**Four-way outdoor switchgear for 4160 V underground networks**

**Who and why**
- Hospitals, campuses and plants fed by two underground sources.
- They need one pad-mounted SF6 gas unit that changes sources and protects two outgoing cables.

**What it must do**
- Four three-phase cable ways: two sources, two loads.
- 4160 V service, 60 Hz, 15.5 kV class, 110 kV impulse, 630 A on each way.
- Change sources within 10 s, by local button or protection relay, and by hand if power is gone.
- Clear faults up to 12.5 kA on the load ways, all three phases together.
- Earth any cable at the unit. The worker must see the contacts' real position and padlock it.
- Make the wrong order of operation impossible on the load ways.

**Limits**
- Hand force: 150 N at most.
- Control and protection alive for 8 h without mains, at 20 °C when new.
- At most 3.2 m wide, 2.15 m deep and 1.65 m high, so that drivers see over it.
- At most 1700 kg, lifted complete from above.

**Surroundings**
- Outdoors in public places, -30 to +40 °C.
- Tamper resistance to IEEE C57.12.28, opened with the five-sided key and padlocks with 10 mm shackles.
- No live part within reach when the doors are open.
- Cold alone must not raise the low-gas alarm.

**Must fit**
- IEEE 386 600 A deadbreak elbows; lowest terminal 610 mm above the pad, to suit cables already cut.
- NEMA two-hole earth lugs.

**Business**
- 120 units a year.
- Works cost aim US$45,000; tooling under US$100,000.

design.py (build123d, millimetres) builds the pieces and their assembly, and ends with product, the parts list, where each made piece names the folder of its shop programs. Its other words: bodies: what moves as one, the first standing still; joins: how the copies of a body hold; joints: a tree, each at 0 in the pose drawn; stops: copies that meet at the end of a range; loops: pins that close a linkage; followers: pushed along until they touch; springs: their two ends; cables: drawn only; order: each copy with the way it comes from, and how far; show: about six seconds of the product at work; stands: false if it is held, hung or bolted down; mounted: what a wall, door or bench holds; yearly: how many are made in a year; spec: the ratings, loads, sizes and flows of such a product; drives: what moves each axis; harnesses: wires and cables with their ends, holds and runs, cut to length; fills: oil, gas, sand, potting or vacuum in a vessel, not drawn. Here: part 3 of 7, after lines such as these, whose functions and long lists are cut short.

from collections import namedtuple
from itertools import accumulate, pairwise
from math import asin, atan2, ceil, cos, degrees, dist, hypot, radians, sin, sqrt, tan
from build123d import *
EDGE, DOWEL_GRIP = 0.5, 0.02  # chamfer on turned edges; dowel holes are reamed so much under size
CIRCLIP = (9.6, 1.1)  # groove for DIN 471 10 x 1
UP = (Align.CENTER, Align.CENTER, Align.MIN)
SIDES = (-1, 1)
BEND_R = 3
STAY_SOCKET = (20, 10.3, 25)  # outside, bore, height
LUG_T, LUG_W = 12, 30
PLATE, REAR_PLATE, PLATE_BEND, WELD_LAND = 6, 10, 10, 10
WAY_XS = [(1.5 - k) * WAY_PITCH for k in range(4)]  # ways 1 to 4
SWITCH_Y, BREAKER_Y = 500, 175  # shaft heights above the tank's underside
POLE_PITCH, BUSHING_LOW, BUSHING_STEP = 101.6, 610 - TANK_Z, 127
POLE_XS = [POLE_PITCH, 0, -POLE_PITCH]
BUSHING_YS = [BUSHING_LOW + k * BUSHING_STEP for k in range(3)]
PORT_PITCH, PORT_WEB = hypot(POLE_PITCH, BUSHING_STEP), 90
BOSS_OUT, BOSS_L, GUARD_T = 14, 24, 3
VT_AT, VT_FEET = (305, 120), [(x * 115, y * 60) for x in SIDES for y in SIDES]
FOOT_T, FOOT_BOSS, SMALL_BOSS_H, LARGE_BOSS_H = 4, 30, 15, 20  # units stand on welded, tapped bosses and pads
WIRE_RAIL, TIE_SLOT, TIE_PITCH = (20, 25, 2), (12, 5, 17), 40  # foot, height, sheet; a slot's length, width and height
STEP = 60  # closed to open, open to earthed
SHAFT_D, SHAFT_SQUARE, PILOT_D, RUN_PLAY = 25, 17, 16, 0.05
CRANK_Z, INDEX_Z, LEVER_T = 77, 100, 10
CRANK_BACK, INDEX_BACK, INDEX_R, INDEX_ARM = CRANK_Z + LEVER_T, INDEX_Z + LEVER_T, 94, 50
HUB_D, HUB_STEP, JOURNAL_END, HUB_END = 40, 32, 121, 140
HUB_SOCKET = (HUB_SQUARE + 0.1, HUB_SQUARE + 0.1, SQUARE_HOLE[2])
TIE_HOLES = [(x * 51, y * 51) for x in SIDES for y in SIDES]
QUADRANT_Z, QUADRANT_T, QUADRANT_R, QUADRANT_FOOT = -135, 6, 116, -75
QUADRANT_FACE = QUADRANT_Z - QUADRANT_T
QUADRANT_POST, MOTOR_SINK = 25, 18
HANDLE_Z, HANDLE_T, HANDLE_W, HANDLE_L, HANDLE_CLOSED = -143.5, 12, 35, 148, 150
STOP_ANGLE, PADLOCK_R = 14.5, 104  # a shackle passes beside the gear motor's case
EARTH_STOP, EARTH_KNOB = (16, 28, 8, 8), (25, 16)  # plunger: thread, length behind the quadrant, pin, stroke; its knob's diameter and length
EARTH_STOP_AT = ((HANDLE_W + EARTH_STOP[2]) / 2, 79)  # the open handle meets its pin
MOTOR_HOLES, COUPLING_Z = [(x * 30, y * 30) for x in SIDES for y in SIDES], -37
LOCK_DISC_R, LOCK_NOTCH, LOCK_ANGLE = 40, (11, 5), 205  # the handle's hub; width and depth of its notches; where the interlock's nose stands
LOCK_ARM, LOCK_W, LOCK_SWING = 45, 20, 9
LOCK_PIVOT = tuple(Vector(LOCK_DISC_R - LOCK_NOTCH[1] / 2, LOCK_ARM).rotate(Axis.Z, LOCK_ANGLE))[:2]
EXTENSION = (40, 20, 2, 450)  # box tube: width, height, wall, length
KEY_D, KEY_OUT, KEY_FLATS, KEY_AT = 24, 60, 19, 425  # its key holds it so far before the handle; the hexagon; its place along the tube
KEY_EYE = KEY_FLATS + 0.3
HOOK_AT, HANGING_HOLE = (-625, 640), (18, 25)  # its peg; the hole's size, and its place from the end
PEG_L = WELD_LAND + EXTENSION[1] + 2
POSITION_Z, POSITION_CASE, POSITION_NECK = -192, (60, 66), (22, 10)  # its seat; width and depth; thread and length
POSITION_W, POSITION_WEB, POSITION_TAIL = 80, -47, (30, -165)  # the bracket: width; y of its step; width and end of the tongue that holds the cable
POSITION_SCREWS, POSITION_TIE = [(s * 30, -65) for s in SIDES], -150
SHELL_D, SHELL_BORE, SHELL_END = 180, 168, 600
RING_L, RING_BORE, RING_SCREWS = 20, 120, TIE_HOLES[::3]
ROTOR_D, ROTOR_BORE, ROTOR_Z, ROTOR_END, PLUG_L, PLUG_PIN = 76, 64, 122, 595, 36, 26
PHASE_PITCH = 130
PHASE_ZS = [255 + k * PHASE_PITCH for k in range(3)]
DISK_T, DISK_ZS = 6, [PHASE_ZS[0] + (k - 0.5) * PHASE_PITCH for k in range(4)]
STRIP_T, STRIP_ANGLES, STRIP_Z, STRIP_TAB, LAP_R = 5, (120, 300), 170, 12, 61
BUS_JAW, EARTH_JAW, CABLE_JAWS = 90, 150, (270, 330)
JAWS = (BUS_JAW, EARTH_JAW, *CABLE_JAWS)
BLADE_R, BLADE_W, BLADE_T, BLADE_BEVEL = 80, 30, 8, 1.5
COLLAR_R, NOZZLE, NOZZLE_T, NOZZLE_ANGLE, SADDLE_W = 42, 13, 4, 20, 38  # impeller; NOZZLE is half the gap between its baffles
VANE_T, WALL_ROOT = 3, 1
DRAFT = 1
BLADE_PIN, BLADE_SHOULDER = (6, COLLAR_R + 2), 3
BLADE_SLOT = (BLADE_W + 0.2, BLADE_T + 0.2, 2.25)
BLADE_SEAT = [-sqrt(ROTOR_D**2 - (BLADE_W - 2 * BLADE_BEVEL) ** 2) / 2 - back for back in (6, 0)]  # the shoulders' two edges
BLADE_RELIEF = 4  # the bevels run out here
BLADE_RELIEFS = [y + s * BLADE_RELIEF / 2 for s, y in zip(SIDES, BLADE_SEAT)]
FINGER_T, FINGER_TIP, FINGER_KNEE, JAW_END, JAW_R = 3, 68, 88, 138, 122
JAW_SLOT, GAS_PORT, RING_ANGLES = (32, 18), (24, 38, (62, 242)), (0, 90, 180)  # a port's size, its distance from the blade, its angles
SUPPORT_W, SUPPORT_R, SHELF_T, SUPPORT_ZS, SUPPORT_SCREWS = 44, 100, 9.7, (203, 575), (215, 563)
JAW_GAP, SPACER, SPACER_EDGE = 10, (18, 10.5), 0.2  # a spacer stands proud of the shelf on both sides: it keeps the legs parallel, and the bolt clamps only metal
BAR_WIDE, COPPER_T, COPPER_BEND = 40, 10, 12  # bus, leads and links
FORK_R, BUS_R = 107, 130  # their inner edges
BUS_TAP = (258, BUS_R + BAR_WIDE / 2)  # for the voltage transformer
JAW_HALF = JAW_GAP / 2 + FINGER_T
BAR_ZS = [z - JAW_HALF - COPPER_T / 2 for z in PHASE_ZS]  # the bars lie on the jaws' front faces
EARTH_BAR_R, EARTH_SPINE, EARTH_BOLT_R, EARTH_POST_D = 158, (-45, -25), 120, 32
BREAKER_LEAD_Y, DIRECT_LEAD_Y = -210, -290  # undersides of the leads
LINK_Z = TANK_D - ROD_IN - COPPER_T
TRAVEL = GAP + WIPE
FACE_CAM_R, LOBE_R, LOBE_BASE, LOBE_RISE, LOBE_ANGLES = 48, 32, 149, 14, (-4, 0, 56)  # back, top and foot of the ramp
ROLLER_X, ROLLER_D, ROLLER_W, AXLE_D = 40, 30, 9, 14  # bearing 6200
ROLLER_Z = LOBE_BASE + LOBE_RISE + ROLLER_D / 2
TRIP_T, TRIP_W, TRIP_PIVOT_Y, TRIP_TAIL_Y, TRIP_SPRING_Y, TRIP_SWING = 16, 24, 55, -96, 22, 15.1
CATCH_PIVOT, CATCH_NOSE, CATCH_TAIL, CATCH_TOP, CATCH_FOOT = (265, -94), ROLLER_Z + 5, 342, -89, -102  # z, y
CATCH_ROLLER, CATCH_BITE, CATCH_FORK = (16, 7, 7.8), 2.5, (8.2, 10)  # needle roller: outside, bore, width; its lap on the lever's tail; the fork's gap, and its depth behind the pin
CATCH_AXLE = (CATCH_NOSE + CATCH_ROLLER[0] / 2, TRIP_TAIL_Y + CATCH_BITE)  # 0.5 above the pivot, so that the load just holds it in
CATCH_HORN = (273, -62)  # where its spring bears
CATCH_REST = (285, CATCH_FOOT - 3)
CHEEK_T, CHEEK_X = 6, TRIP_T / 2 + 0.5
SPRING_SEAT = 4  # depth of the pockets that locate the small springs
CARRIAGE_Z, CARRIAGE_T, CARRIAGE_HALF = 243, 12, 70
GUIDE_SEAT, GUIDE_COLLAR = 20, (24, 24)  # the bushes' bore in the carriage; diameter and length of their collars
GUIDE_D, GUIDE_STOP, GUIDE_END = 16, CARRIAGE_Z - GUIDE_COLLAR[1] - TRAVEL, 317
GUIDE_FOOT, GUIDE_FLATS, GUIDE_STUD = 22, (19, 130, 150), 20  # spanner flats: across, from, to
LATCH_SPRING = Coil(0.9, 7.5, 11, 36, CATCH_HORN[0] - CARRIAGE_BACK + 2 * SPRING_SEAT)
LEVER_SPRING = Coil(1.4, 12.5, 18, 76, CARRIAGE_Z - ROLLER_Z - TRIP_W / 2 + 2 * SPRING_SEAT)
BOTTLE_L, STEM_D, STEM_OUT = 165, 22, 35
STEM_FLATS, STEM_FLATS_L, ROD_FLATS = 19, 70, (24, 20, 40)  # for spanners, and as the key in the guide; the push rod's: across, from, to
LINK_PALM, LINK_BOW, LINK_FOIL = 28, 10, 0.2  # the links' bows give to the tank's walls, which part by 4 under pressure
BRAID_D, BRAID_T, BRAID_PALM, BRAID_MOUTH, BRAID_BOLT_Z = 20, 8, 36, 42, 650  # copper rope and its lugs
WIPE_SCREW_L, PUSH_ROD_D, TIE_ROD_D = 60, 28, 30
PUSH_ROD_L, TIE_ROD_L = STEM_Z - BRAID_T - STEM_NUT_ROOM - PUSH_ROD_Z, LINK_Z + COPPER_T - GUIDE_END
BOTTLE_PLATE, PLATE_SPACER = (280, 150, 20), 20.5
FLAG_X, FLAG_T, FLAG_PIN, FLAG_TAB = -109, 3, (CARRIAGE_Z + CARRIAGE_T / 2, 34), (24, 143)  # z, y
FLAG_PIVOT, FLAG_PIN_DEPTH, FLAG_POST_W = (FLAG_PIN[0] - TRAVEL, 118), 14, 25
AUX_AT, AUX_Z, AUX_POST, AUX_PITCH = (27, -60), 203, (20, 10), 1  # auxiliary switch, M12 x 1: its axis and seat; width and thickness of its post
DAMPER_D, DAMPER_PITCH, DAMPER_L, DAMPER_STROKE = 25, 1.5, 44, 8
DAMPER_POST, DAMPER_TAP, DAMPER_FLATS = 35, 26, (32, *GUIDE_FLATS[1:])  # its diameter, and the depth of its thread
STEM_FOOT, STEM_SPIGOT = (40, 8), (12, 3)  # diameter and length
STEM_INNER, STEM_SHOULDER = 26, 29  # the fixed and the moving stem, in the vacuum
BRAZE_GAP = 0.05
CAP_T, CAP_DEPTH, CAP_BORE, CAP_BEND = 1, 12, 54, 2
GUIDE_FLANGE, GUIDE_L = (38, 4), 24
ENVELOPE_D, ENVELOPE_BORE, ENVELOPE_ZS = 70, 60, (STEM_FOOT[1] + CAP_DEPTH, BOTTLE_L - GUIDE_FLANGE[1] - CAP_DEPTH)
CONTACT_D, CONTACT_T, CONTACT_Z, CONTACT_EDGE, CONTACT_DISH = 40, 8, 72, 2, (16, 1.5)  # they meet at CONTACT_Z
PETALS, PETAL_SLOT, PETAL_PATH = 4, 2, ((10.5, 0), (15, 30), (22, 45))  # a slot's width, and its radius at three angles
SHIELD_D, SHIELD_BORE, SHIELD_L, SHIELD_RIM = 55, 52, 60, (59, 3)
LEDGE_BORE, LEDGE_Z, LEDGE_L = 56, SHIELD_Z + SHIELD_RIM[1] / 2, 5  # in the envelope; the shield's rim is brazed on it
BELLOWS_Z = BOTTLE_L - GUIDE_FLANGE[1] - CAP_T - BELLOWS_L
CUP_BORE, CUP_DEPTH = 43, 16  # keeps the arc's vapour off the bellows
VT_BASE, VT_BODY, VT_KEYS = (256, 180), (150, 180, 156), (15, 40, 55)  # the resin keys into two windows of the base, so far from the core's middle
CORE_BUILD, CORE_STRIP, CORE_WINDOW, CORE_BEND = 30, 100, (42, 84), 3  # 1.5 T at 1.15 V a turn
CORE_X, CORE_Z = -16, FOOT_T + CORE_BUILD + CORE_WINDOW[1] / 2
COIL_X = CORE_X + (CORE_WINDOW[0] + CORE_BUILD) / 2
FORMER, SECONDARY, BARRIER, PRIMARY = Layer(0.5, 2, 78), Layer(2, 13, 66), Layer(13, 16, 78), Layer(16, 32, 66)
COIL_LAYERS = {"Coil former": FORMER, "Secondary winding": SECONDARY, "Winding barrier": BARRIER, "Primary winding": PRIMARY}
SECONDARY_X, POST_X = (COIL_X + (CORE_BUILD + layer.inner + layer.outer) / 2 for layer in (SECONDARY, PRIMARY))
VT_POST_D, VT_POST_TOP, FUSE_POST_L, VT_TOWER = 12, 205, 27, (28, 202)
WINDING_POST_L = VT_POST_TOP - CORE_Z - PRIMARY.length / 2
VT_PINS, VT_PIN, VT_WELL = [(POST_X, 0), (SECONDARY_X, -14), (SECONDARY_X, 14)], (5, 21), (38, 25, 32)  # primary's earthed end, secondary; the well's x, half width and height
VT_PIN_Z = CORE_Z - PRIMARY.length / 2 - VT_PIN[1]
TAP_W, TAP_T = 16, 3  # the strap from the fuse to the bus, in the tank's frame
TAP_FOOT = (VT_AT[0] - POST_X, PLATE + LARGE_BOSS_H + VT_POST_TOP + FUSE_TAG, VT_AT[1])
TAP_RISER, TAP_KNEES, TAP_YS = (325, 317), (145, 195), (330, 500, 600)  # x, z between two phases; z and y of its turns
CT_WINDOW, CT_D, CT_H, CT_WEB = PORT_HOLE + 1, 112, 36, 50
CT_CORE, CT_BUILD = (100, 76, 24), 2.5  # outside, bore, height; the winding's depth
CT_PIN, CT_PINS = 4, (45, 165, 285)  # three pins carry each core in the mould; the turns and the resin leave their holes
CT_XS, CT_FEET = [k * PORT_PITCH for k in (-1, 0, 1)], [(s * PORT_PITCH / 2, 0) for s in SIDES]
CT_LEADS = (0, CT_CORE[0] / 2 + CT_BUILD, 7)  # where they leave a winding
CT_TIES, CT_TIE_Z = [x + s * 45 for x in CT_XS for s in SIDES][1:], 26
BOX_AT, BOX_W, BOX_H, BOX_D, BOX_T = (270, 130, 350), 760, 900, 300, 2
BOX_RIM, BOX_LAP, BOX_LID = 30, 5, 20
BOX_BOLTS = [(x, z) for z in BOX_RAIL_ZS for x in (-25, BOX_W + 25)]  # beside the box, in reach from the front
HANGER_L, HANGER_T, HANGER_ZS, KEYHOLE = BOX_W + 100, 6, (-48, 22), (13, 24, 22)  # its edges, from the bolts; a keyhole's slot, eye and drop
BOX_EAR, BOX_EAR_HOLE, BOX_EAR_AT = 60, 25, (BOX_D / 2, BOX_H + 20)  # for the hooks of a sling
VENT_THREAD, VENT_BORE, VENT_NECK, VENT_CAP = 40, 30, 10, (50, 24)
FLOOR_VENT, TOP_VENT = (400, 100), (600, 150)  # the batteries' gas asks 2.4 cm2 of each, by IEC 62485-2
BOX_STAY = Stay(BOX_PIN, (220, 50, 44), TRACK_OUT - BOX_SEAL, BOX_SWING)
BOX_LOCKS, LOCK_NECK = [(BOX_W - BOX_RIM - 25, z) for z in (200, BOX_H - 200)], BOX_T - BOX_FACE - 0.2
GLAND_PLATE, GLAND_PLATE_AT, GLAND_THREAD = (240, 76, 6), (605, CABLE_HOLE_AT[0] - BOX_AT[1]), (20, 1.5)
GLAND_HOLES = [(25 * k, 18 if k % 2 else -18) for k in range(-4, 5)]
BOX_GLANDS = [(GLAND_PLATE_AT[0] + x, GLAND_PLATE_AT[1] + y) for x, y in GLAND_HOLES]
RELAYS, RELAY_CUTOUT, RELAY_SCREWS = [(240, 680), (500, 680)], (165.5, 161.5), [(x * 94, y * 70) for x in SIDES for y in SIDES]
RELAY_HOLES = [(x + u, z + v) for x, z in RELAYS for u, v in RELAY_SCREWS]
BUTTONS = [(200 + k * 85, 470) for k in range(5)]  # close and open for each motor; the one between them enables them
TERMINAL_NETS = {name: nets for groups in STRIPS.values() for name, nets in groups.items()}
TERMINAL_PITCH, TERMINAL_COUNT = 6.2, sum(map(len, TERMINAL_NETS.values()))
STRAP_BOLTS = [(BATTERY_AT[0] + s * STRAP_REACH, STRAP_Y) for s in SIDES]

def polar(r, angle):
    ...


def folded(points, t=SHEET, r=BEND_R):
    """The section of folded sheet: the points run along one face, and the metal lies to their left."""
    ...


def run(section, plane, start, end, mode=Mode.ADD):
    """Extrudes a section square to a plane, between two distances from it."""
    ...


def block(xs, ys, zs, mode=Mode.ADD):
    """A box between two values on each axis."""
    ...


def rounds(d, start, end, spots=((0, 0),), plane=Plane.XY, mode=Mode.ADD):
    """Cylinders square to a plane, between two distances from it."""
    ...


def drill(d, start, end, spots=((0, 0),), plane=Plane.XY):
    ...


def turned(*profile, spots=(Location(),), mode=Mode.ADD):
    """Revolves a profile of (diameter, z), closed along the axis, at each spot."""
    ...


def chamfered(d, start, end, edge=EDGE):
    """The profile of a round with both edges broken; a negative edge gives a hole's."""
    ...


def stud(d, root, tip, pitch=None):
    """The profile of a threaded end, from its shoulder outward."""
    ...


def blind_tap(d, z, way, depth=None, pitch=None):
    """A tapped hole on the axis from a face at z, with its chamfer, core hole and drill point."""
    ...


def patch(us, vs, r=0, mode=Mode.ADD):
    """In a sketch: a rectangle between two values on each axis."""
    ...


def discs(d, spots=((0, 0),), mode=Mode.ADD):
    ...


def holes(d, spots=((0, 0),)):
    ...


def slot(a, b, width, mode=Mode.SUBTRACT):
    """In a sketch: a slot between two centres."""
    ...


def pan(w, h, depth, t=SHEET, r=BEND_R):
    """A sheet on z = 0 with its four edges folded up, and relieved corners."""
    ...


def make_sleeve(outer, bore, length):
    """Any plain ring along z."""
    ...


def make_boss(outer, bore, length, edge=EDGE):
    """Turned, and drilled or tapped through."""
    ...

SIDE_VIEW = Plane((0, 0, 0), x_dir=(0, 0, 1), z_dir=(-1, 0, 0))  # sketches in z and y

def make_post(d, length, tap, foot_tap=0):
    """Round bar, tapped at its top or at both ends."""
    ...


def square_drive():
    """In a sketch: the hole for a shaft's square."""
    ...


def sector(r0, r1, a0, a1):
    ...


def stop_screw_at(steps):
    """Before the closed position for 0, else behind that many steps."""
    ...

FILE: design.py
def make_quadrant():
    with BuildPart() as quadrant:
        with BuildSketch() as outline:
            Circle(QUADRANT_R)
            patch((-QUADRANT_R, QUADRANT_R), (-QUADRANT_R, 0), mode=Mode.SUBTRACT)
            patch((-QUADRANT_R, QUADRANT_R), (QUADRANT_FOOT, 0))
            fillet(outline.vertices().group_by(Axis.Y)[0], 12)
            holes(SHAFT_D + 0.4)
            holes(9, MOTOR_HOLES)
            holes(11, [stop_screw_at(0), stop_screw_at(2), *[polar(PADLOCK_R, HANDLE_CLOSED - k * STEP) for k in range(3)]])
            holes(10, [stop_screw_at(1)])
            holes(EARTH_STOP[0], [EARTH_STOP_AT])
            holes(8, [LOCK_PIVOT])
            holes(6, POSITION_SCREWS)
        extrude(amount=-QUADRANT_T)
        with Locations(*[(x, y, -QUADRANT_T) for x, y in MOTOR_HOLES]):
            Cone(MOTOR_SINK / 2, 0, MOTOR_SINK / 2, align=UP, mode=Mode.SUBTRACT)
    return quadrant.part


def make_switch_handle():
    eye = HANDLE_L - HANDLE_W / 2
    with BuildPart() as handle:
        with BuildSketch():
            slot((0, 0), (eye, 0), HANDLE_W, Mode.ADD)
            Circle(LOCK_DISC_R)
            with PolarLocations(LOCK_DISC_R, 3, LOCK_ANGLE - HANDLE_CLOSED, 3 * STEP):
                Rectangle(2 * LOCK_NOTCH[1], LOCK_NOTCH[0], mode=Mode.SUBTRACT)
            square_drive()
            holes(11, [(PADLOCK_R, 0)])
            with Locations((eye, 0)):  # for a hookstick, or the extension's key
                RegularPolygon(KEY_EYE / 2, 6, major_radius=False, mode=Mode.SUBTRACT)
        extrude(amount=-HANDLE_T)
    return handle.part


def make_interlock():
    """Its weight holds its nose in a notch of the switch's handle, until the interrupter's handle, on reaching open, pushes its tail aside."""
    (x, y), nose = LOCK_PIVOT, LOCK_DISC_R + 16
    tip = BREAKER_Y - SWITCH_Y + HANDLE_L - HANDLE_W / 2
    tail = x + (HANDLE_W + LOCK_W) / 2 + Vector(-x, tip - y).rotate(Axis.Z, -LOCK_SWING).X
    with BuildPart() as lever:
        with BuildSketch():
            slot(polar(nose, LOCK_ANGLE), LOCK_PIVOT, LOCK_W, Mode.ADD)
            slot(LOCK_PIVOT, (tail, y - 20), LOCK_W, Mode.ADD)
            slot((tail, y - 20), (tail, tip - 6), LOCK_W, Mode.ADD)
            discs(LOCK_W + 10, [LOCK_PIVOT])
            with PolarLocations(LOCK_DISC_R - LOCK_NOTCH[1], 1, LOCK_ANGLE):
                Rectangle(LOCK_W, LOCK_NOTCH[0] - 2, align=(Align.MIN, Align.CENTER))
            holes(10.2, [LOCK_PIVOT])
        extrude(amount=-LEVER_T)
    return lever.part


def make_position_bracket():
    """Screwed on the quadrant; it steps over the handle's hub."""
    half, (tail_w, tail_end), seat = POSITION_W / 2, POSITION_TAIL, POSITION_Z + GUARD_T
    web = POSITION_WEB + GUARD_T
    with BuildPart() as bracket:
        run(folded([(POSITION_CASE[0] / 2, seat), (web, seat), (web, QUADRANT_FACE), (QUADRANT_FOOT, QUADRANT_FACE)], GUARD_T), Plane.YZ, -half, half)
        block((-tail_w / 2, tail_w / 2), (tail_end, QUADRANT_FOOT), (QUADRANT_FACE, QUADRANT_FACE - GUARD_T))
        fillet(bracket.edges().filter_by(Axis.Z).filter_by(lambda edge: edge.length < 2 * GUARD_T), 4)
        drill(POSITION_NECK[0] + 0.5, POSITION_Z, seat)  # 22 mm hole
        with BuildSketch(Plane.XY.offset(QUADRANT_FACE)):
            discs(6.6, POSITION_SCREWS)
            with Locations((0, POSITION_TIE)), GridLocations(TIE_SLOT[0], 0, 2, 1):
                SlotOverall(*TIE_SLOT[:2], rotation=90)
        extrude(amount=-GUARD_T, mode=Mode.SUBTRACT)
    return bracket.part


def make_handle_extension():
    w, h, wall, length = EXTENSION
    with BuildPart() as tube:
        with BuildSketch():
            RectangleRounded(w, h, 2 * wall)
            RectangleRounded(w - 2 * wall, h - 2 * wall, wall, mode=Mode.SUBTRACT)
        extrude(amount=length)
        drill(HANGING_HOLE[0], -h, h, [(0, HANGING_HOLE[1])], Plane.XZ)
        drill(KEY_D + 0.25, -h, h, [(0, KEY_AT)], Plane.XZ)
    return tube.part


def make_extension_key():
    """Goes into a handle's eye in line or 60 degrees to either side, so that the tube swings clear of the walls, and before the other handles."""
    with BuildPart() as key:
        turned(*chamfered(KEY_D, -KEY_OUT - EXTENSION[1] - 4, 0))
        hexagon(KEY_FLATS, 0, HANDLE_T + 2)
    return key.part


def make_handle_peg():
    with BuildPart() as peg:
        rounds(12, 0, PEG_L)
        turned(*chamfered(17, PEG_L, PEG_L + 4))
    return peg.part


# ---------------------------------------------------------------- pieces: rotary puffer switch
def radial(angle):
    """Looks outward from the axis: its x runs round the shell, its y along it."""
    return Plane((0, 0, 0), x_dir=polar(1, angle + 90), z_dir=polar(1, angle))


def make_shell_ring():
    with BuildPart() as ring:
        add(make_boss(SHELL_BORE - 0.3, RING_BORE, RING_L, 1.5))
        drill(11, 0, RING_L, RING_SCREWS)
        for a in RING_ANGLES:
            drill(6, RING_BORE / 2 - 1, SHELL_BORE / 2, [(0, RING_L / 2)], radial(a))
    return ring.part


def jaw_slots(w, h, r):
    with BuildSketch() as slots:
        with Locations(*[(0, z) for z in PHASE_ZS]):
            RectangleRounded(w, h, r)
    return slots.sketch


def shell_holes():
    """Diameter, angle and z: tapped for the supports, gas ports, and for the ring's screws."""
    d, aside, angles = GAS_PORT
    return [*[(6, a, z) for a in JAWS for z in SUPPORT_SCREWS], *[(d, a, z + s * aside) for a in angles for z in PHASE_ZS for s in SIDES], *[(6.6, a, INDEX_BACK + RING_L / 2) for a in RING_ANGLES]]


def strip_notch():
    with BuildSketch() as notch:
        slot((0, SHELL_END - STRIP_TAB), (0, SHELL_END + STRIP_T), STRIP_T + 0.3, Mode.ADD)
    return notch.sketch


def make_switch_shell():
    inside, outside = SHELL_BORE / 2 - 5, SHELL_D / 2
    with BuildPart() as shell:
        with Locations(Location((0, 0, INDEX_BACK), BUS_JAW)):
            add(make_sleeve(SHELL_D, SHELL_BORE, SHELL_END - INDEX_BACK))
        for a in JAWS:
            run(jaw_slots(*JAW_SLOT, 3.5), radial(a), inside, outside, Mode.SUBTRACT)
        for a in STRIP_ANGLES:
            run(strip_notch(), radial(a), inside, outside, Mode.SUBTRACT)
        for d, a, z in shell_holes():
            drill(d, inside, outside, [(0, z)], radial(a))
    return shell.part


def make_barrier_disk():
    with BuildPart() as disk:
        with BuildSketch():
            Circle(SHELL_BORE / 2 - 0.2)
            holes(ROTOR_D + 0.5)
            for s in SIDES:
                slot((s * LAP_R, 0), (s * SHELL_D, 0), STRIP_T + 0.2)
        extrude(amount=DISK_T / 2, both=True)
    return disk.part


def make_stator_strip():
    inner = ROTOR_D / 2 + 1
    with BuildPart() as strip:
        with BuildSketch(Plane.XZ):
            patch((inner, SHELL_BORE / 2 - 0.2), (STRIP_Z, SHELL_END))
            patch((inner, SHELL_D / 2), (SHELL_END - STRIP_TAB, SHELL_END))
            for z in DISK_ZS:
                slot((0, z), (LAP_R, z), DISK_T + 0.2)
            for z in PHASE_ZS:  # clears the impeller's collar
                patch((0, COLLAR_R + 5), (z - NOZZLE - NOZZLE_T - 1, z + NOZZLE + NOZZLE_T + 1), 2.5, Mode.SUBTRACT)
            holes(5, [(SHELL_BORE / 2 + 1, SHELL_END - STRIP_TAB - 1)])  # relief at the tab's root
        extrude(amount=STRIP_T / 2, both=True)
    return strip.part


def make_rotor():
    with BuildPart() as rotor:
        with Locations(Location((0, 0, ROTOR_Z), BUS_JAW)):
            add(make_sleeve(ROTOR_D, ROTOR_BORE, ROTOR_END - ROTOR_Z))
        run(jaw_slots(*BLADE_SLOT), radial(BUS_JAW), -ROTOR_D, ROTOR_D, Mode.SUBTRACT)
        drill(8, -ROTOR_D, ROTOR_D, [(0, ROTOR_Z + PLUG_PIN)], radial(0))
    return rotor.part


def make_rotor_plug():
    with BuildPart() as plug:
        turned(*chamfered(ROTOR_BORE - 0.1, 0, PLUG_L, 1))
        with BuildSketch():
            RectangleRounded(*HUB_SOCKET)
        extrude(amount=PLUG_L, mode=Mode.SUBTRACT)
        drill(8 - DOWEL_GRIP, -ROTOR_D, ROTOR_D, [(0, PLUG_PIN)], radial(0))
    return plug.part


def make_blade():
    """Its shoulders seat on the rotor; a pin behind the impeller holds it there."""
    half = BLADE_W / 2 + BLADE_SHOULDER
    with BuildPart() as blade:
        with BuildSketch():
            Circle(BLADE_R)
            Rectangle(BLADE_W, 2 * BLADE_R, mode=Mode.INTERSECT)
            patch((-half, half), BLADE_SEAT)
            holes(BLADE_RELIEF, [(x * BLADE_W / 2, y) for x in SIDES for y in BLADE_RELIEFS])
        extrude(amount=BLADE_T / 2, both=True)
        chamfer(blade.edges().filter_by(Axis.Y).filter_by(lambda edge: edge.length > BLADE_W), BLADE_BEVEL)  # leads it into the fingers
        drill(4 - DOWEL_GRIP, -BLADE_T, BLADE_T, [BLADE_PIN])
    return blade.part


def drafted(reach, low, high):
    """A wall between two heights that thins toward x = -reach and x = reach."""
    thinner = reach * tan(radians(DRAFT))
    with BuildSketch() as wall:
        Polygon((0, low), (reach, low + thinner), (reach, high - thinner), (0, high), (-reach, high - thinner), (-reach, low + thinner), align=None)
    return wall.sketch


def make_impeller(drilled=True):
    """Slips over the blade: a vane that fills the chamber, and two baffles that form the nozzle. The mould parts on x = 0."""
    tip, half, outer = SHELL_BORE / 2 - 1, (PHASE_PITCH - DISK_T) / 2 - 0.4, NOZZLE + NOZZLE_T
    reach, shoulder = polar(tip, BUS_JAW - NOZZLE_ANGLE)
    with BuildPart() as saddle:
        run(drafted(reach, -outer, outer), Plane.XZ, -tip, 0)
        rounds(2 * COLLAR_R, -outer, outer, mode=Mode.INTERSECT)
    with BuildSketch() as fan:
        with BuildLine():
            Polyline((reach, shoulder), (SADDLE_W / 2, COLLAR_R), (SADDLE_W / 2, 0), (-SADDLE_W / 2, 0), (-SADDLE_W / 2, COLLAR_R), (-reach, shoulder))
            ThreePointArc((-reach, shoulder), (0, tip), (reach, shoulder))
        make_face()
    with BuildPart() as impeller:
        add(saddle.part)
        for s in SIDES:
            run(drafted(reach, *sorted((s * NOZZLE, s * outer))), Plane.XZ, -tip, 0)
        run(fan.sketch, Plane.XY, -outer, outer, Mode.INTERSECT)
        fillet(impeller.edges().filter_by(GeomType.ELLIPSE).filter_by_position(Axis.Y, 0, COLLAR_R), WALL_ROOT)
        for s in SIDES:
            block((-VANE_T / 2, VANE_T / 2), (0, tip - 0.5), (s * (NOZZLE + 1), s * half))
            fillet(impeller.edges(Select.NEW).filter_by(Axis.Y), WALL_ROOT)
        drill(ROTOR_D, -half, half)
        Box(BLADE_W + 0.3, 2 * BLADE_R, BLADE_T + 0.3, mode=Mode.SUBTRACT)
        if drilled:
            drill(4.5, NOZZLE - WALL_ROOT, outer, [BLADE_PIN])  # lets the pin in
    return impeller.part


def finger_slots():
    with BuildPart() as slots:
        with BuildSketch(Plane.XZ.offset(-SUPPORT_R)):
            for z in PHASE_ZS:
                for s in SIDES:
                    patch((-JAW_SLOT[0] / 2, JAW_SLOT[0] / 2), (z + s * SHELF_T / 2, z + s * JAW_SLOT[1] / 2), 1)
        extrude(amount=SUPPORT_R + 4 - SHELL_D / 2, taper=-DRAFT)
    return slots.part


def make_contact_support(drilled=True):
    """Jaw pieces are drawn for the bus contact, which points to +y. The mould opens that way; the spacers' holes are drilled."""
    foot = Plane.XZ.offset(-(SHELL_D / 2 - 4))
    with BuildPart() as support:
        with BuildSketch(foot):
            patch((-SUPPORT_W / 2, SUPPORT_W / 2), SUPPORT_ZS, 4)
        extrude(amount=SHELL_D / 2 - 4 - SUPPORT_R, taper=DRAFT)
        with BuildSketch(Plane.XZ.offset(-SUPPORT_R)):
            for z in PHASE_ZS:
                patch((1 - SUPPORT_W / 2, SUPPORT_W / 2 - 1), (z - SHELF_T / 2, z + SHELF_T / 2), 2)
        extrude(amount=SUPPORT_R + BEND_R - JAW_END, taper=DRAFT / 2)
        drill(SHELL_D, *SUPPORT_ZS)
        add(finger_slots(), mode=Mode.SUBTRACT)
        with BuildSketch(foot):
            discs(6.6, [(0, z) for z in SUPPORT_SCREWS])
        extrude(amount=SHELL_D / 2 - 4 - SUPPORT_R, taper=-DRAFT, mode=Mode.SUBTRACT)
        if drilled:
            drill(SPACER[0] + 0.1, *SUPPORT_ZS, [(0, JAW_R)])
    return support.part


def make_contact_jaw():
    """Folded round the support's shelf; its two fingers are drawn as they sit on the blade. PFPE contact grease keeps their friction under 0.2."""
    finger = [(FINGER_TIP, BLADE_T / 2), (FINGER_KNEE, JAW_GAP / 2), (JAW_END, JAW_GAP / 2)]
    with BuildPart() as clip:
        run(folded([*finger, *[(y, -z) for y, z in finger[::-1]]], FINGER_T), Plane.YZ, -BLADE_W / 2, BLADE_W / 2)
        drill(11, -JAW_HALF, JAW_HALF, [(0, JAW_R)])
    return clip.part


def make_earth_bar(drilled=True):
    """A comb: one tongue is bolted to the bare end of a post that is welded to the tank, and one to each phase's earth jaw."""
    tongues, zone = [(INDEX_BACK, EARTH_BOLT_R - EARTH_POST_D / 2 - 2, EARTH_BOLT_R), *[(z - COPPER_T / 2, FORK_R, JAW_R) for z in BAR_ZS]], COPPER_T + COPPER_BEND
    with BuildPart() as bar:
        block(EARTH_SPINE, (EARTH_BAR_R - COPPER_T, EARTH_BAR_R), (INDEX_BACK + 2 * zone, tongues[-1][0] + 3 * zone))
        for z, tip, hole in tongues:
            run(folded([(tip, z), (EARTH_BAR_R, z), (EARTH_BAR_R, z + 3 * zone)], COPPER_T, COPPER_BEND), Plane.YZ, -BLADE_W / 2, BLADE_W / 2)
            block((EARTH_SPINE[0], 0), (EARTH_BAR_R - COPPER_T, EARTH_BAR_R), (z + 2 * zone, z + 3 * zone))
            if drilled:
                drill(11 if hole == JAW_R else 13.5, z, z + COPPER_T, [(0, hole)])
    return bar.part


def make_bus_bar():
    with BuildPart() as bus:
        with BuildSketch():
            patch((WAY_XS[-1] - 30, WAY_XS[0] + 30), (BUS_R, BUS_R + BAR_WIDE), 12)
            for x in WAY_XS:
                patch((x - BLADE_W / 2, x + BLADE_W / 2), (FORK_R, BUS_R + 10), 4)
            holes(11, [(x, JAW_R) for x in WAY_XS])
            holes(6, [BUS_TAP])
        extrude(amount=COPPER_T / 2, both=True)
    return bus.part


def make_lead(phase, direct):
    """Joins a phase's two cable contacts, drops, and runs back: up to its bushing if direct, else to the bottle's braid."""
    x, z, half = POLE_XS[phase], BAR_ZS[phase], BAR_WIDE / 2
    level, top = DIRECT_LEAD_Y if direct else BREAKER_LEAD_Y, BUSHING_YS[phase] - SWITCH_Y
    knee = -FORK_R - half
    way = [(z - COPPER_T / 2, knee), (z - COPPER_T / 2, level)]
    way += [(LINK_Z + COPPER_T, level), (LINK_Z + COPPER_T, top)] if direct else [(BRAID_BOLT_Z, level)]
    with BuildPart() as lead:
        with BuildSketch(Plane.XY.offset(z)):
            add(sector(FORK_R, FORK_R + BAR_WIDE, CABLE_JAWS[0] - 11, CABLE_JAWS[1] + 8))
            if x:
                slot((x, knee), (x, -76) if x > 0 else (-8, knee), BAR_WIDE, Mode.ADD)
            holes(11, [polar(JAW_R, a) for a in CABLE_JAWS])
        extrude(amount=COPPER_T / 2, both=True)
        run(folded(way, COPPER_T, COPPER_BEND), SIDE_VIEW, -x - half, -x + half)
        end = ([(x, top)], Plane.XY.offset(LINK_Z)) if direct else ([(x, BRAID_BOLT_Z)], Plane.XZ.offset(-level - COPPER_T))
        rounds(BAR_WIDE, 0, COPPER_T, *end)
        drill(11, 0, COPPER_T, *end)
    return lead.part


# ---------------------------------------------------------------- pieces: fault interrupter
def lobe_height(angle):
    """It takes up the carriage while the cam is still slow, and is ever flatter as the contact springs load it."""
    _, top, foot = LOBE_ANGLES
    u = min(max((angle - top) / (foot - top), 0), 1)
    return LOBE_RISE * (1 - u**2 * (6 - u**10) / 5)


def make_face_cam(stock=0):
    """stock: left on the thrust bearing's face for grinding."""
    back, _, foot = LOBE_ANGLES
    with BuildPart() as lobe:
        run(sector(LOBE_R, FACE_CAM_R, back, foot + 1), Plane.XY, LOBE_BASE - 1, LOBE_BASE + LOBE_RISE + 1)
        heights = [*[(a, lobe_height(a)) for a in range(back - 2, foot - 1, 2)], (foot - 0.5, 0), (foot + 2, -0.5)]
        rims = [Edge.make_spline([(*polar(r, a), LOBE_BASE + z) for a, z in heights], parameters=[a for a, _ in heights]) for r in (LOBE_R - 2, FACE_CAM_R + 2)]
        add(Solid.extrude(Face.make_surface_from_curves(*rims), (0, 0, 2 * LOBE_RISE)), mode=Mode.SUBTRACT)
    with BuildPart() as cam:
        turned(*chamfered(2 * FACE_CAM_R + 4, JOURNAL_END - stock, LOBE_BASE))
        drill(HUB_D, HUB_END, LOBE_BASE)
        with PolarLocations(0, 2):
            add(lobe.part)
        with BuildSketch():
            RectangleRounded(*HUB_SOCKET)
        extrude(amount=HUB_END, mode=Mode.SUBTRACT)
    return cam.part


def make_guide_pillar():
    guide = GUIDE_D - RUN_PLAY
    with BuildPart() as pillar:
        turned(*stud(10, INDEX_BACK, INDEX_Z)[::-1], *chamfered(GUIDE_FOOT, INDEX_BACK, GUIDE_STOP), (guide, GUIDE_STOP), *chamfered(guide, GUIDE_STOP, GUIDE_END)[2:], *stud(10, GUIDE_END, GUIDE_END + GUIDE_STUD))
        spanner_flats(*GUIDE_FLATS)
    return pillar.part


def make_damper_post():
    with BuildPart() as post:
        turned(*stud(10, INDEX_BACK, INDEX_Z)[::-1], *chamfered(DAMPER_POST, INDEX_BACK, GUIDE_STOP))
        blind_tap(DAMPER_D, GUIDE_STOP, -1, DAMPER_TAP, DAMPER_PITCH)
        spanner_flats(*DAMPER_FLATS)
    return post.part


def make_carriage():
    with BuildPart() as carriage:
        with BuildSketch():
            RectangleRounded(2 * CARRIAGE_HALF, 2 * CARRIAGE_HALF, 16)
            SlotCenterToCenter(2 * POLE_PITCH, 40)
            holes(GUIDE_SEAT, TIE_HOLES)
            holes(10.2, [(x, 0) for x in POLE_XS])
            holes(8 - DOWEL_GRIP, [(0, TRIP_SPRING_Y)])
        extrude(amount=CARRIAGE_T)
        drill(6 - DOWEL_GRIP, CARRIAGE_HALF - FLAG_PIN_DEPTH, CARRIAGE_HALF, [(CARRIAGE_T / 2, FLAG_PIN[1])], SIDE_VIEW)
        drill(LEVER_SPRING.outer + 0.5, 0, SPRING_SEAT, [(0, TRIP_SPRING_Y)])
        drill(LATCH_SPRING.outer + 0.5, CARRIAGE_T, CARRIAGE_T - SPRING_SEAT, [(0, CATCH_HORN[1])])
    return carriage.part


def make_cheek():
    with BuildPart() as cheek:
        with BuildSketch(SIDE_VIEW):
            patch((CARRIAGE_Z - 32, CARRIAGE_Z), (CATCH_FOOT - 14, TRIP_PIVOT_Y))
            patch((CARRIAGE_Z - 16, CATCH_REST[0] + 10), (CATCH_FOOT - 14, CATCH_PIVOT[1] + 14), 6)
            patch((ROLLER_Z, CARRIAGE_Z), (TRIP_PIVOT_Y - 13, TRIP_PIVOT_Y + 13))
            discs(26, [(ROLLER_Z, TRIP_PIVOT_Y)])
            holes(10 - DOWEL_GRIP, [(ROLLER_Z, TRIP_PIVOT_Y), CATCH_PIVOT])
            holes(6 - DOWEL_GRIP, [CATCH_REST])
        extrude(amount=CHEEK_T / 2, both=True)
    return cheek.part

def make_trip_lever(stock=0):
    """stock: left on the tail's face for grinding."""
    front, back = ROLLER_Z - TRIP_W / 2, ROLLER_Z + TRIP_W / 2
    with BuildPart() as lever:
        with BuildSketch(SIDE_VIEW):
            Polygon((front, TRIP_PIVOT_Y), (front, -12), (CATCH_NOSE - 10, TRIP_TAIL_Y), (CATCH_NOSE + stock, TRIP_TAIL_Y), (CATCH_NOSE + stock, TRIP_TAIL_Y + 10), (back, -12), (back, TRIP_PIVOT_Y), align=None)
            discs(TRIP_W, [(ROLLER_Z, TRIP_PIVOT_Y)])
            holes(10.1, [(ROLLER_Z, TRIP_PIVOT_Y)])
            holes(AXLE_D, [(ROLLER_Z, 0)])
        extrude(amount=TRIP_T / 2, both=True)
        drill(LEVER_SPRING.outer + 0.5, back, back - SPRING_SEAT, [(0, TRIP_SPRING_Y)])
    return lever.part


def make_roller_axle():
    shoulder, clip, seat = ROLLER_X - ROLLER_W / 2, ROLLER_X + ROLLER_W / 2, 10.01  # m5
    half = [(AXLE_D + 0.03, shoulder - 1), (AXLE_D - 0.5, shoulder), (seat, shoulder), (seat, clip), (CIRCLIP[0], clip), (CIRCLIP[0], clip + CIRCLIP[1]), (seat, clip + CIRCLIP[1]), (seat, clip + 2.5), (seat - 0.6, clip + 3.5)]
    with BuildPart() as axle:
        turned(*[(d, -z) for d, z in half[::-1]], *half)
    return axle.part


def make_trip_latch():
    """The roller in its fork props the trip lever's tail; the solenoid lifts its own tail and so rolls it off. The pivot is packed with PFPE grease."""
    (axle_z, axle_y), (horn_z, horn_y), (gap, depth), eye = CATCH_AXLE, CATCH_HORN, CATCH_FORK, CATCH_ROLLER[0] / 2 - 1
    with BuildPart() as latch:
        with BuildSketch(SIDE_VIEW):
            Polygon((axle_z, axle_y - eye), (CARRIAGE_Z, CATCH_FOOT), (CATCH_TAIL, CATCH_FOOT), (CATCH_TAIL, CATCH_FOOT + 8), (horn_z + 10, CATCH_TOP), (horn_z + 10, horn_y + 7),
                    (horn_z, horn_y + 7), (horn_z, CATCH_TOP), (CARRIAGE_Z - 20, CATCH_TOP), (axle_z, axle_y + eye), align=None)
            discs(2 * eye, [CATCH_AXLE])
            discs(22, [CATCH_PIVOT])
            holes(10.1, [CATCH_PIVOT])
            holes(CATCH_ROLLER[1] - DOWEL_GRIP, [CATCH_AXLE])
        extrude(amount=TRIP_T / 2, both=True)
        block((-gap / 2, gap / 2), (CATCH_FOOT, horn_y), (CATCH_NOSE, axle_z + depth), Mode.SUBTRACT)
        drill(LATCH_SPRING.outer + 0.5, horn_z, horn_z + SPRING_SEAT, [(0, horn_y)])
    return latch.part


def spanner_flats(across, start, end):
    for s in SIDES:
        block((-across, across), (s * across / 2, s * across), (start, end), Mode.SUBTRACT)


def make_push_rod():
    """It spins with its shoulder screw, and so screws its stud into the bottle's stem, which stands still."""
    with BuildPart() as rod:
        add(make_post(PUSH_ROD_D, PUSH_ROD_L, 10, 8))
        spanner_flats(*ROD_FLATS)
    return rod.part


def make_bottle_plate():
    with BuildPart() as plate:
        with BuildSketch():
            RectangleRounded(*BOTTLE_PLATE[:2], 20)
            holes(11, TIE_HOLES)
            holes(SPACER[0] + 0.1, [(x, 0) for x in POLE_XS])
        extrude(amount=BOTTLE_PLATE[2])
    return plate.part


def make_link(phase):
    """A pack of copper foils, press-welded solid at its two palms and loose in the bow between them."""
    length, half = BUSHING_YS[phase] - BREAKER_Y, BAR_WIDE / 2
    knees = [(COPPER_T, -half), (COPPER_T, LINK_PALM), (COPPER_T - LINK_BOW, LINK_PALM + 2 * LINK_BOW)]
    with BuildPart() as link:
        run(folded([*knees, *[(z, length - y) for z, y in knees[::-1]]], COPPER_T, COPPER_BEND), SIDE_VIEW, -half, half)
        fillet(link.edges().filter_by(Axis.Z).filter_by(lambda edge: not 0 < edge.center().Y < length), half - 4)
        drill(11, 0, COPPER_T, [(0, 0), (0, length)])
    return link.part


def make_flag_post():
    with BuildPart() as post:
        block((-LUG_T, 0), (FLAG_PIVOT[1] - FLAG_POST_W / 2, FLAG_PIVOT[1] + FLAG_POST_W / 2), (PLATE, FLAG_PIVOT[0] + 12))
        drill(6, 0, LUG_T, [FLAG_PIVOT], SIDE_VIEW)
    return post.part


def make_aux_post():
    """Stands on the tank's floor, and carries the auxiliary switch on the z axis."""
    w, t = AUX_POST
    with BuildPart() as post:
        block((-w / 2, w / 2), (PLATE - BREAKER_Y - AUX_AT[1], t), (0, t))
        drill(12, 0, t)
    return post.part


def make_flag():
    """A bell crank whose weight keeps it on the carriage's pin; opening lifts the tab's green half into the window."""
    z, y = FLAG_TAB
    with BuildPart() as flag:
        with BuildSketch(SIDE_VIEW):
            slot(FLAG_PIVOT, (FLAG_PIVOT[0], FLAG_PIN[1] - 6), 2 * TRAVEL - 6, Mode.ADD)
            slot(FLAG_PIVOT, (z + 20, y), 20, Mode.ADD)
            holes(8.2, [FLAG_PIVOT])
        extrude(amount=-FLAG_T)
        run(folded([(0, z + 30), (0, z), (50, z)], FLAG_T), Plane.XZ, -y - 30, -y + 30)
    return flag.part


# ---------------------------------------------------------------- pieces: vacuum bottle
def spun(*points):
    """A shell of thin sheet; the points (radius, z) run along its outside from the centre hole to the rim."""
    with BuildPart() as shell:
        revolve(Plane.XZ * folded(points, CAP_T, CAP_BEND))
    return shell.part


def make_end_cap():
    wall, rim = CAP_BORE / 2 + CAP_T, CAP_DEPTH - CAP_T
    return spun((STEM_INNER / 2 + BRAZE_GAP, 0), (wall, 0), (wall, rim), (ENVELOPE_D / 2, rim))


def make_bellows_shield():
    wall = CUP_BORE / 2 + CAP_T
    return spun((STEM_D / 2 + BRAZE_GAP, 0), (wall, 0), (wall, CUP_DEPTH))


def make_envelope(stock=0):
    """stock: left for grinding on both ends and on the shield's seat."""
    start, end = ENVELOPE_ZS[0] - stock, ENVELOPE_ZS[1] + stock
    with BuildPart() as envelope:
        turned(*chamfered(ENVELOPE_D, start, end, EDGE + stock))
        turned((ENVELOPE_BORE - 2 * stock, start), (ENVELOPE_BORE - 2 * stock, LEDGE_Z - stock), (LEDGE_BORE, LEDGE_Z - stock), (LEDGE_BORE, LEDGE_Z + LEDGE_L), (ENVELOPE_BORE, LEDGE_Z + 2 * LEDGE_L), (ENVELOPE_BORE, end), mode=Mode.SUBTRACT)
    return envelope.part


def make_vapour_shield():
    (rim, width), half = SHIELD_RIM, SHIELD_L / 2
    side = [(rim, width / 2), (SHIELD_D, width / 2), *chamfered(SHIELD_D, 0, half)[2:]]
    with BuildPart() as shield:
        turned(*[(d, -z) for d, z in side[::-1]], *side)
        turned(*chamfered(SHIELD_BORE, -half, half, -EDGE), mode=Mode.SUBTRACT)
    return shield.part


def make_fixed_stem():
    (foot, foot_l), (spigot, spigot_l), seat = STEM_FOOT, STEM_SPIGOT, CONTACT_Z - CONTACT_T
    with BuildPart() as stem:
        turned(*chamfered(foot, 0, foot_l), (STEM_INNER, foot_l), *chamfered(STEM_INNER, foot_l, seat)[2:], (spigot, seat), *chamfered(spigot, seat, seat + spigot_l)[2:])
        blind_tap(10, 0, 1)
    return stem.part


def make_moving_stem():
    (spigot, spigot_l), seat, shoulder, end = STEM_SPIGOT, CONTACT_Z + CONTACT_T, BELLOWS_Z - CAP_T, BOTTLE_L + STEM_OUT
    with BuildPart() as stem:
        turned(*chamfered(spigot, seat - spigot_l, seat)[:2], (spigot, seat), *chamfered(STEM_SHOULDER, seat, shoulder)[:2], (STEM_SHOULDER, shoulder), (STEM_D - RUN_PLAY, shoulder), *chamfered(STEM_D - RUN_PLAY, shoulder, end)[2:])
        blind_tap(10, end, -1)
        spanner_flats(STEM_FLATS, end - STEM_FLATS_L, end)
    return stem.part


def make_bottle_contact(hand, stock=0):
    """Its face lies on z = 0. The two contacts are of opposite hands; their petals drive the arc round the rim. stock: left on both faces for grinding."""
    with BuildPart() as contact:
        rounds(CONTACT_D, 0, CONTACT_T + stock)
        fillet(contact.edges().sort_by(Axis.Z)[0], CONTACT_EDGE)
        if stock:
            rounds(CONTACT_D - 2 * CONTACT_EDGE, -stock, 0)
        drill(CONTACT_DISH[0], -CONTACT_T, CONTACT_DISH[1])
        drill(STEM_SPIGOT[0] + 0.2, CONTACT_T - STEM_SPIGOT[1] - 0.1, 2 * CONTACT_T)
        with BuildSketch():
            with PolarLocations(0, PETALS):
                SlotArc(Edge.make_three_point_arc(*[polar(r, hand * angle) for r, angle in PETAL_PATH]), PETAL_SLOT)
        extrude(amount=2 * CONTACT_T, both=True, mode=Mode.SUBTRACT)
    return contact.part


def make_stem_guide(keyed=True):
    """Its bore has the stem's two flats, so that nothing can twist the bellows."""
    flange, lip = GUIDE_FLANGE
    with BuildPart() as guide:
        turned(*chamfered(STEM_INNER, -GUIDE_L, -lip)[:2], (STEM_INNER, -lip), *chamfered(flange, -lip, 0))
        with BuildSketch() as bore:
            Circle((STEM_D + 0.2) / 2 if keyed else (STEM_FLATS - 1) / 2)
            if keyed:
                Rectangle(flange, STEM_FLATS + 0.3, mode=Mode.INTERSECT)
                fillet(bore.vertices().filter_by(lambda corner: abs(corner.Y) > 1), 3.2)
        extrude(amount=-GUIDE_L, mode=Mode.SUBTRACT)
    return guide.part


# ---------------------------------------------------------------- pieces: instrument transformers
CORE_HALVES = [Location((CORE_X, 0, CORE_Z), (turn, 0, 0)) for turn in (180, 0)]


def make_core_half(stock=0):
    """Of a wound and cut core; its ground faces lie on z = 0. stock: left on them for grinding."""
    w, h = CORE_WINDOW
    with BuildPart() as half:
        with BuildSketch(Plane.XZ):
            RectangleRounded(w + 2 * CORE_BUILD, h + 2 * CORE_BUILD, CORE_BEND + CORE_BUILD)
            RectangleRounded(w, h, CORE_BEND, mode=Mode.SUBTRACT)
        extrude(amount=CORE_STRIP / 2, both=True)
        split(bisect_by=Plane.XY.offset(-stock))
    return half.part


def round_leg(distance):
    """The outline at a distance round the core's leg."""
    with BuildSketch() as outline:
        RectangleRounded(CORE_BUILD + 2 * distance, CORE_STRIP + 2 * distance, distance + 1)
    return outline.sketch


def make_coil_layer(layer):
    with BuildPart() as coil:
        for distance, mode in ((layer.outer, Mode.ADD), (layer.inner, Mode.SUBTRACT)):
            run(round_leg(distance), Plane.XY, -layer.length / 2, layer.length / 2, mode)
    return coil.part


def resin_keys():
    near, far, half = VT_KEYS
    with BuildSketch() as keys:
        for s in SIDES:
            patch((CORE_X + s * near, CORE_X + s * far), (-half, half), 4)
    return keys.sketch


def make_transformer_base():
    with BuildPart() as base:
        unit_foot(*VT_BASE, VT_FEET, 11)
        run(resin_keys(), Plane.XY, 0, FOOT_T, Mode.SUBTRACT)
    return base.part


def transformer_inserts():
    """What is cast into the voltage transformer, each piece with its shape and places."""
    coil = [Pos(COIL_X, 0, CORE_Z)]
    return {
        "Transformer base": (make_transformer_base(), [Pos()]),
        "Core half": (make_core_half(), CORE_HALVES),
        **{piece: (make_coil_layer(layer), coil) for piece, layer in COIL_LAYERS.items()},
        "Winding post": (make_post(VT_POST_D, WINDING_POST_L, 6), [Pos(POST_X, 0, VT_POST_TOP - WINDING_POST_L)]),
        "Fuse post": (make_post(VT_POST_D, FUSE_POST_L, 6), [Pos(-POST_X, 0, VT_POST_TOP - FUSE_POST_L)]),
        "Solder pin": (make_pin(*VT_PIN), [Pos(x, y, VT_PIN_Z) for x, y in VT_PINS]),
    }


def make_transformer_casting():
    (w, d, h), (well_x, well_half, well_h), inserts = VT_BODY, VT_WELL, transformer_inserts()
    with BuildPart() as casting:
        with BuildSketch(Plane.XY.offset(FOOT_T)):
            RectangleRounded(w, d, 30)
        extrude(amount=h - FOOT_T)
        rounds(VT_TOWER[0], h, VT_TOWER[1], [(s * POST_X, 0) for s in SIDES])
        fillet(casting.edges().group_by(Axis.Z)[-1], 3)
        run(resin_keys(), Plane.XY, 0, FOOT_T)
        block((well_x, w), (-well_half, well_half), (0, well_h), Mode.SUBTRACT)
        run(Pos(COIL_X) * round_leg(FORMER.outer), Plane.XY.offset(CORE_Z), -FORMER.length / 2, FORMER.length / 2, Mode.SUBTRACT)
        drill(VT_POST_D, VT_POST_TOP - FUSE_POST_L + EDGE, VT_POST_TOP, [(s * POST_X, 0) for s in SIDES])
        for shape, places in inserts.values():
            with Locations(*places):
                add(shape, mode=Mode.SUBTRACT)
    return casting.part


def make_primary_strap():
    """From the fuse it runs back, rises between two phases of the switches, and steps across to the middle bus."""
    (x, y, z), (riser_x, riser_z), (low, high, step), half = TAP_FOOT, TAP_RISER, TAP_YS, TAP_W / 2
    top, bus = (BUS_TAP[0], SWITCH_Y + BUS_TAP[1]), BAR_ZS[1] - COPPER_T / 2
    with BuildPart() as strap:
        with BuildSketch(Plane.XZ.offset(-y)):
            for a, b in pairwise([(x, z), (x, TAP_KNEES[0]), (riser_x, TAP_KNEES[1])]):
                slot(a, b, TAP_W, Mode.ADD)
            holes(6.6, [(x, z)])
        extrude(amount=-TAP_T)
        run(folded([(TAP_KNEES[1], y), (riser_z, y), (riser_z, low)], TAP_T), SIDE_VIEW, -riser_x - half, half - riser_x)
        with BuildSketch(Plane.XY.offset(riser_z)):
            slot((riser_x, low), (top[0], high), TAP_W, Mode.ADD)
        extrude(amount=-TAP_T)
        run(folded([(riser_z, high), (riser_z, step), (bus, step), (bus, top[1])], TAP_T), SIDE_VIEW, -top[0] - half, half - top[0])
        rounds(TAP_W, bus - TAP_T, bus, [top])
        drill(6.6, bus - TAP_T, bus, [top])
    return strap.part


def mould_pins():
    return [polar(sum(CT_CORE[:2]) / 4, angle) for angle in CT_PINS]


def make_ring_winding():
    outer, bore, height = CT_CORE
    with BuildPart() as winding:
        with BuildSketch(Plane.XZ):
            patch((bore / 2 - CT_BUILD, outer / 2 + CT_BUILD), (-CT_BUILD, height + CT_BUILD), CT_BUILD)
            patch((bore / 2, outer / 2), (0, height), mode=Mode.SUBTRACT)
        revolve()
        drill(CT_PIN, -CT_BUILD, 0, mould_pins())
    return winding.part


def ring_places():
    return [Pos(x, 0, (CT_H - CT_CORE[2]) / 2) for x in CT_XS]


def make_ring_casting():
    """Holds the three current transformers of a way; their leads run along its flat side."""
    with BuildPart() as casting:
        with BuildSketch() as outline:
            discs(CT_D, [(x, 0) for x in CT_XS])
            Rectangle(2 * PORT_PITCH, CT_WEB)
            patch((-PORT_PITCH, PORT_PITCH + CT_D / 2), (0, CT_D / 2))
            fillet(outline.vertices().filter_by(lambda corner: corner.Y < -1 or (corner.Y > 1 and corner.X > PORT_PITCH + 1)), 6)
            holes(CT_WINDOW, [(x, 0) for x in CT_XS])
            holes(11, CT_FEET)
            holes(6, [(x, CT_D / 2 - 8) for x in CT_TIES])
        extrude(amount=CT_H)
        for at in ring_places():
            add([at * make_ring_winding(), at * make_sleeve(*CT_CORE)], mode=Mode.SUBTRACT)
            drill(CT_PIN, -CT_H, 0, mould_pins(), Plane(at))
            drill(8, -CT_CORE[0] / 2, -CT_D, [(0, CT_LEADS[2])], Plane(at * Plane.XZ.location))
    return casting.part


# ---------------------------------------------------------------- pieces: control box
def make_box_wrapper():
    with BuildPart() as wrapper:
        run(folded([(BOX_T, 0), (BOX_D, 0), (BOX_D, BOX_H), (BOX_T, BOX_H)], BOX_T, BOX_T), Plane.YZ, BOX_T, BOX_W - BOX_T)
        drill(20.4, 0, BOX_T, BOX_GLANDS)  # gland holes M20
        drill(8.5, 0, BOX_T, STRAP_BOLTS)
        for vent, z in ((FLOOR_VENT, 0), (TOP_VENT, BOX_H - BOX_T)):
            drill(VENT_THREAD + 0.4, z, z + BOX_T, [vent])
    return wrapper.part


def make_gland_plate():
    """Seal-welded on the box's floor, and tapped for the glands."""
    with BuildPart() as plate:
        with BuildSketch():
            RectangleRounded(*GLAND_PLATE[:2], 10)
            holes(GLAND_THREAD[0], GLAND_HOLES)
        extrude(amount=GLAND_PLATE[2])
    return plate.part


def make_box_side():
    with BuildPart() as side:
        with BuildSketch(Plane.YZ):
            patch((BOX_T, BOX_D), (0, BOX_H))
            slot((BOX_EAR_AT[0], BOX_H - BOX_EAR), BOX_EAR_AT, BOX_EAR, Mode.ADD)
            holes(BOX_EAR_HOLE, [BOX_EAR_AT])
        extrude(amount=BOX_T)
    return side.part


def make_box_hanger():
    """Welded across the box's back. Its keyholes drop over two bolts, which are then tightened."""
    width, eye, drop = KEYHOLE
    with BuildPart() as hanger:
        with BuildSketch(Plane.XZ):
            patch(((BOX_W - HANGER_L) / 2, (BOX_W + HANGER_L) / 2), HANGER_ZS, 8)
            for x, _ in BOX_BOLTS[:2]:
                slot((x, 0), (x, -drop), width)
                holes(eye, [(x, -drop)])
        extrude(amount=-HANGER_T)
    return hanger.part


def make_box_rim(inset, width, t):
    """The box's front, and the gasket that shuts on it."""
    with BuildPart() as rim:
        with BuildSketch(Plane.XZ):
            patch((inset, BOX_W - inset), (inset, BOX_H - inset))
            patch((inset + width, BOX_W - inset - width), (inset + width, BOX_H - inset - width), 5, Mode.SUBTRACT)
        extrude(amount=-t)
    return rim.part


def make_box_door():
    with BuildPart() as door:
        with Locations(Location((-BOX_LAP, 0, BOX_H + BOX_LAP), (-90, 0, 0))):
            add(pan(BOX_W + 2 * BOX_LAP, BOX_H + 2 * BOX_LAP, BOX_LID, BOX_T, BOX_T))
        with BuildSketch(Plane.XZ):
            with Locations(*RELAYS):
                Rectangle(*RELAY_CUTOUT)
            discs(22.5, BUTTONS + BOX_LOCKS)  # 22 mm holes
            discs(5.5, RELAY_HOLES)
        extrude(amount=-BOX_T, mode=Mode.SUBTRACT)
    return door.part


def make_box_socket():
    """Lifts the stay of the box's door over the rim."""
    (outer, bore, depth), floor = STAY_SOCKET, BOX_STAY.pivot[2] - BOX_T
    with BuildPart() as socket:
        turned(*chamfered(outer, 0, floor + depth))
        turned((bore, floor), *chamfered(bore, floor, floor + depth, -EDGE)[2:], mode=Mode.SUBTRACT)
    return socket.part


def terminal_x(name):
    """The middle of a group of terminals, from the middle of their rail."""
    before = sum(len(nets) for nets in list(TERMINAL_NETS.values())[: list(TERMINAL_NETS).index(name)])
    return (before + (len(TERMINAL_NETS[name]) - TERMINAL_COUNT) / 2) * TERMINAL_PITCH
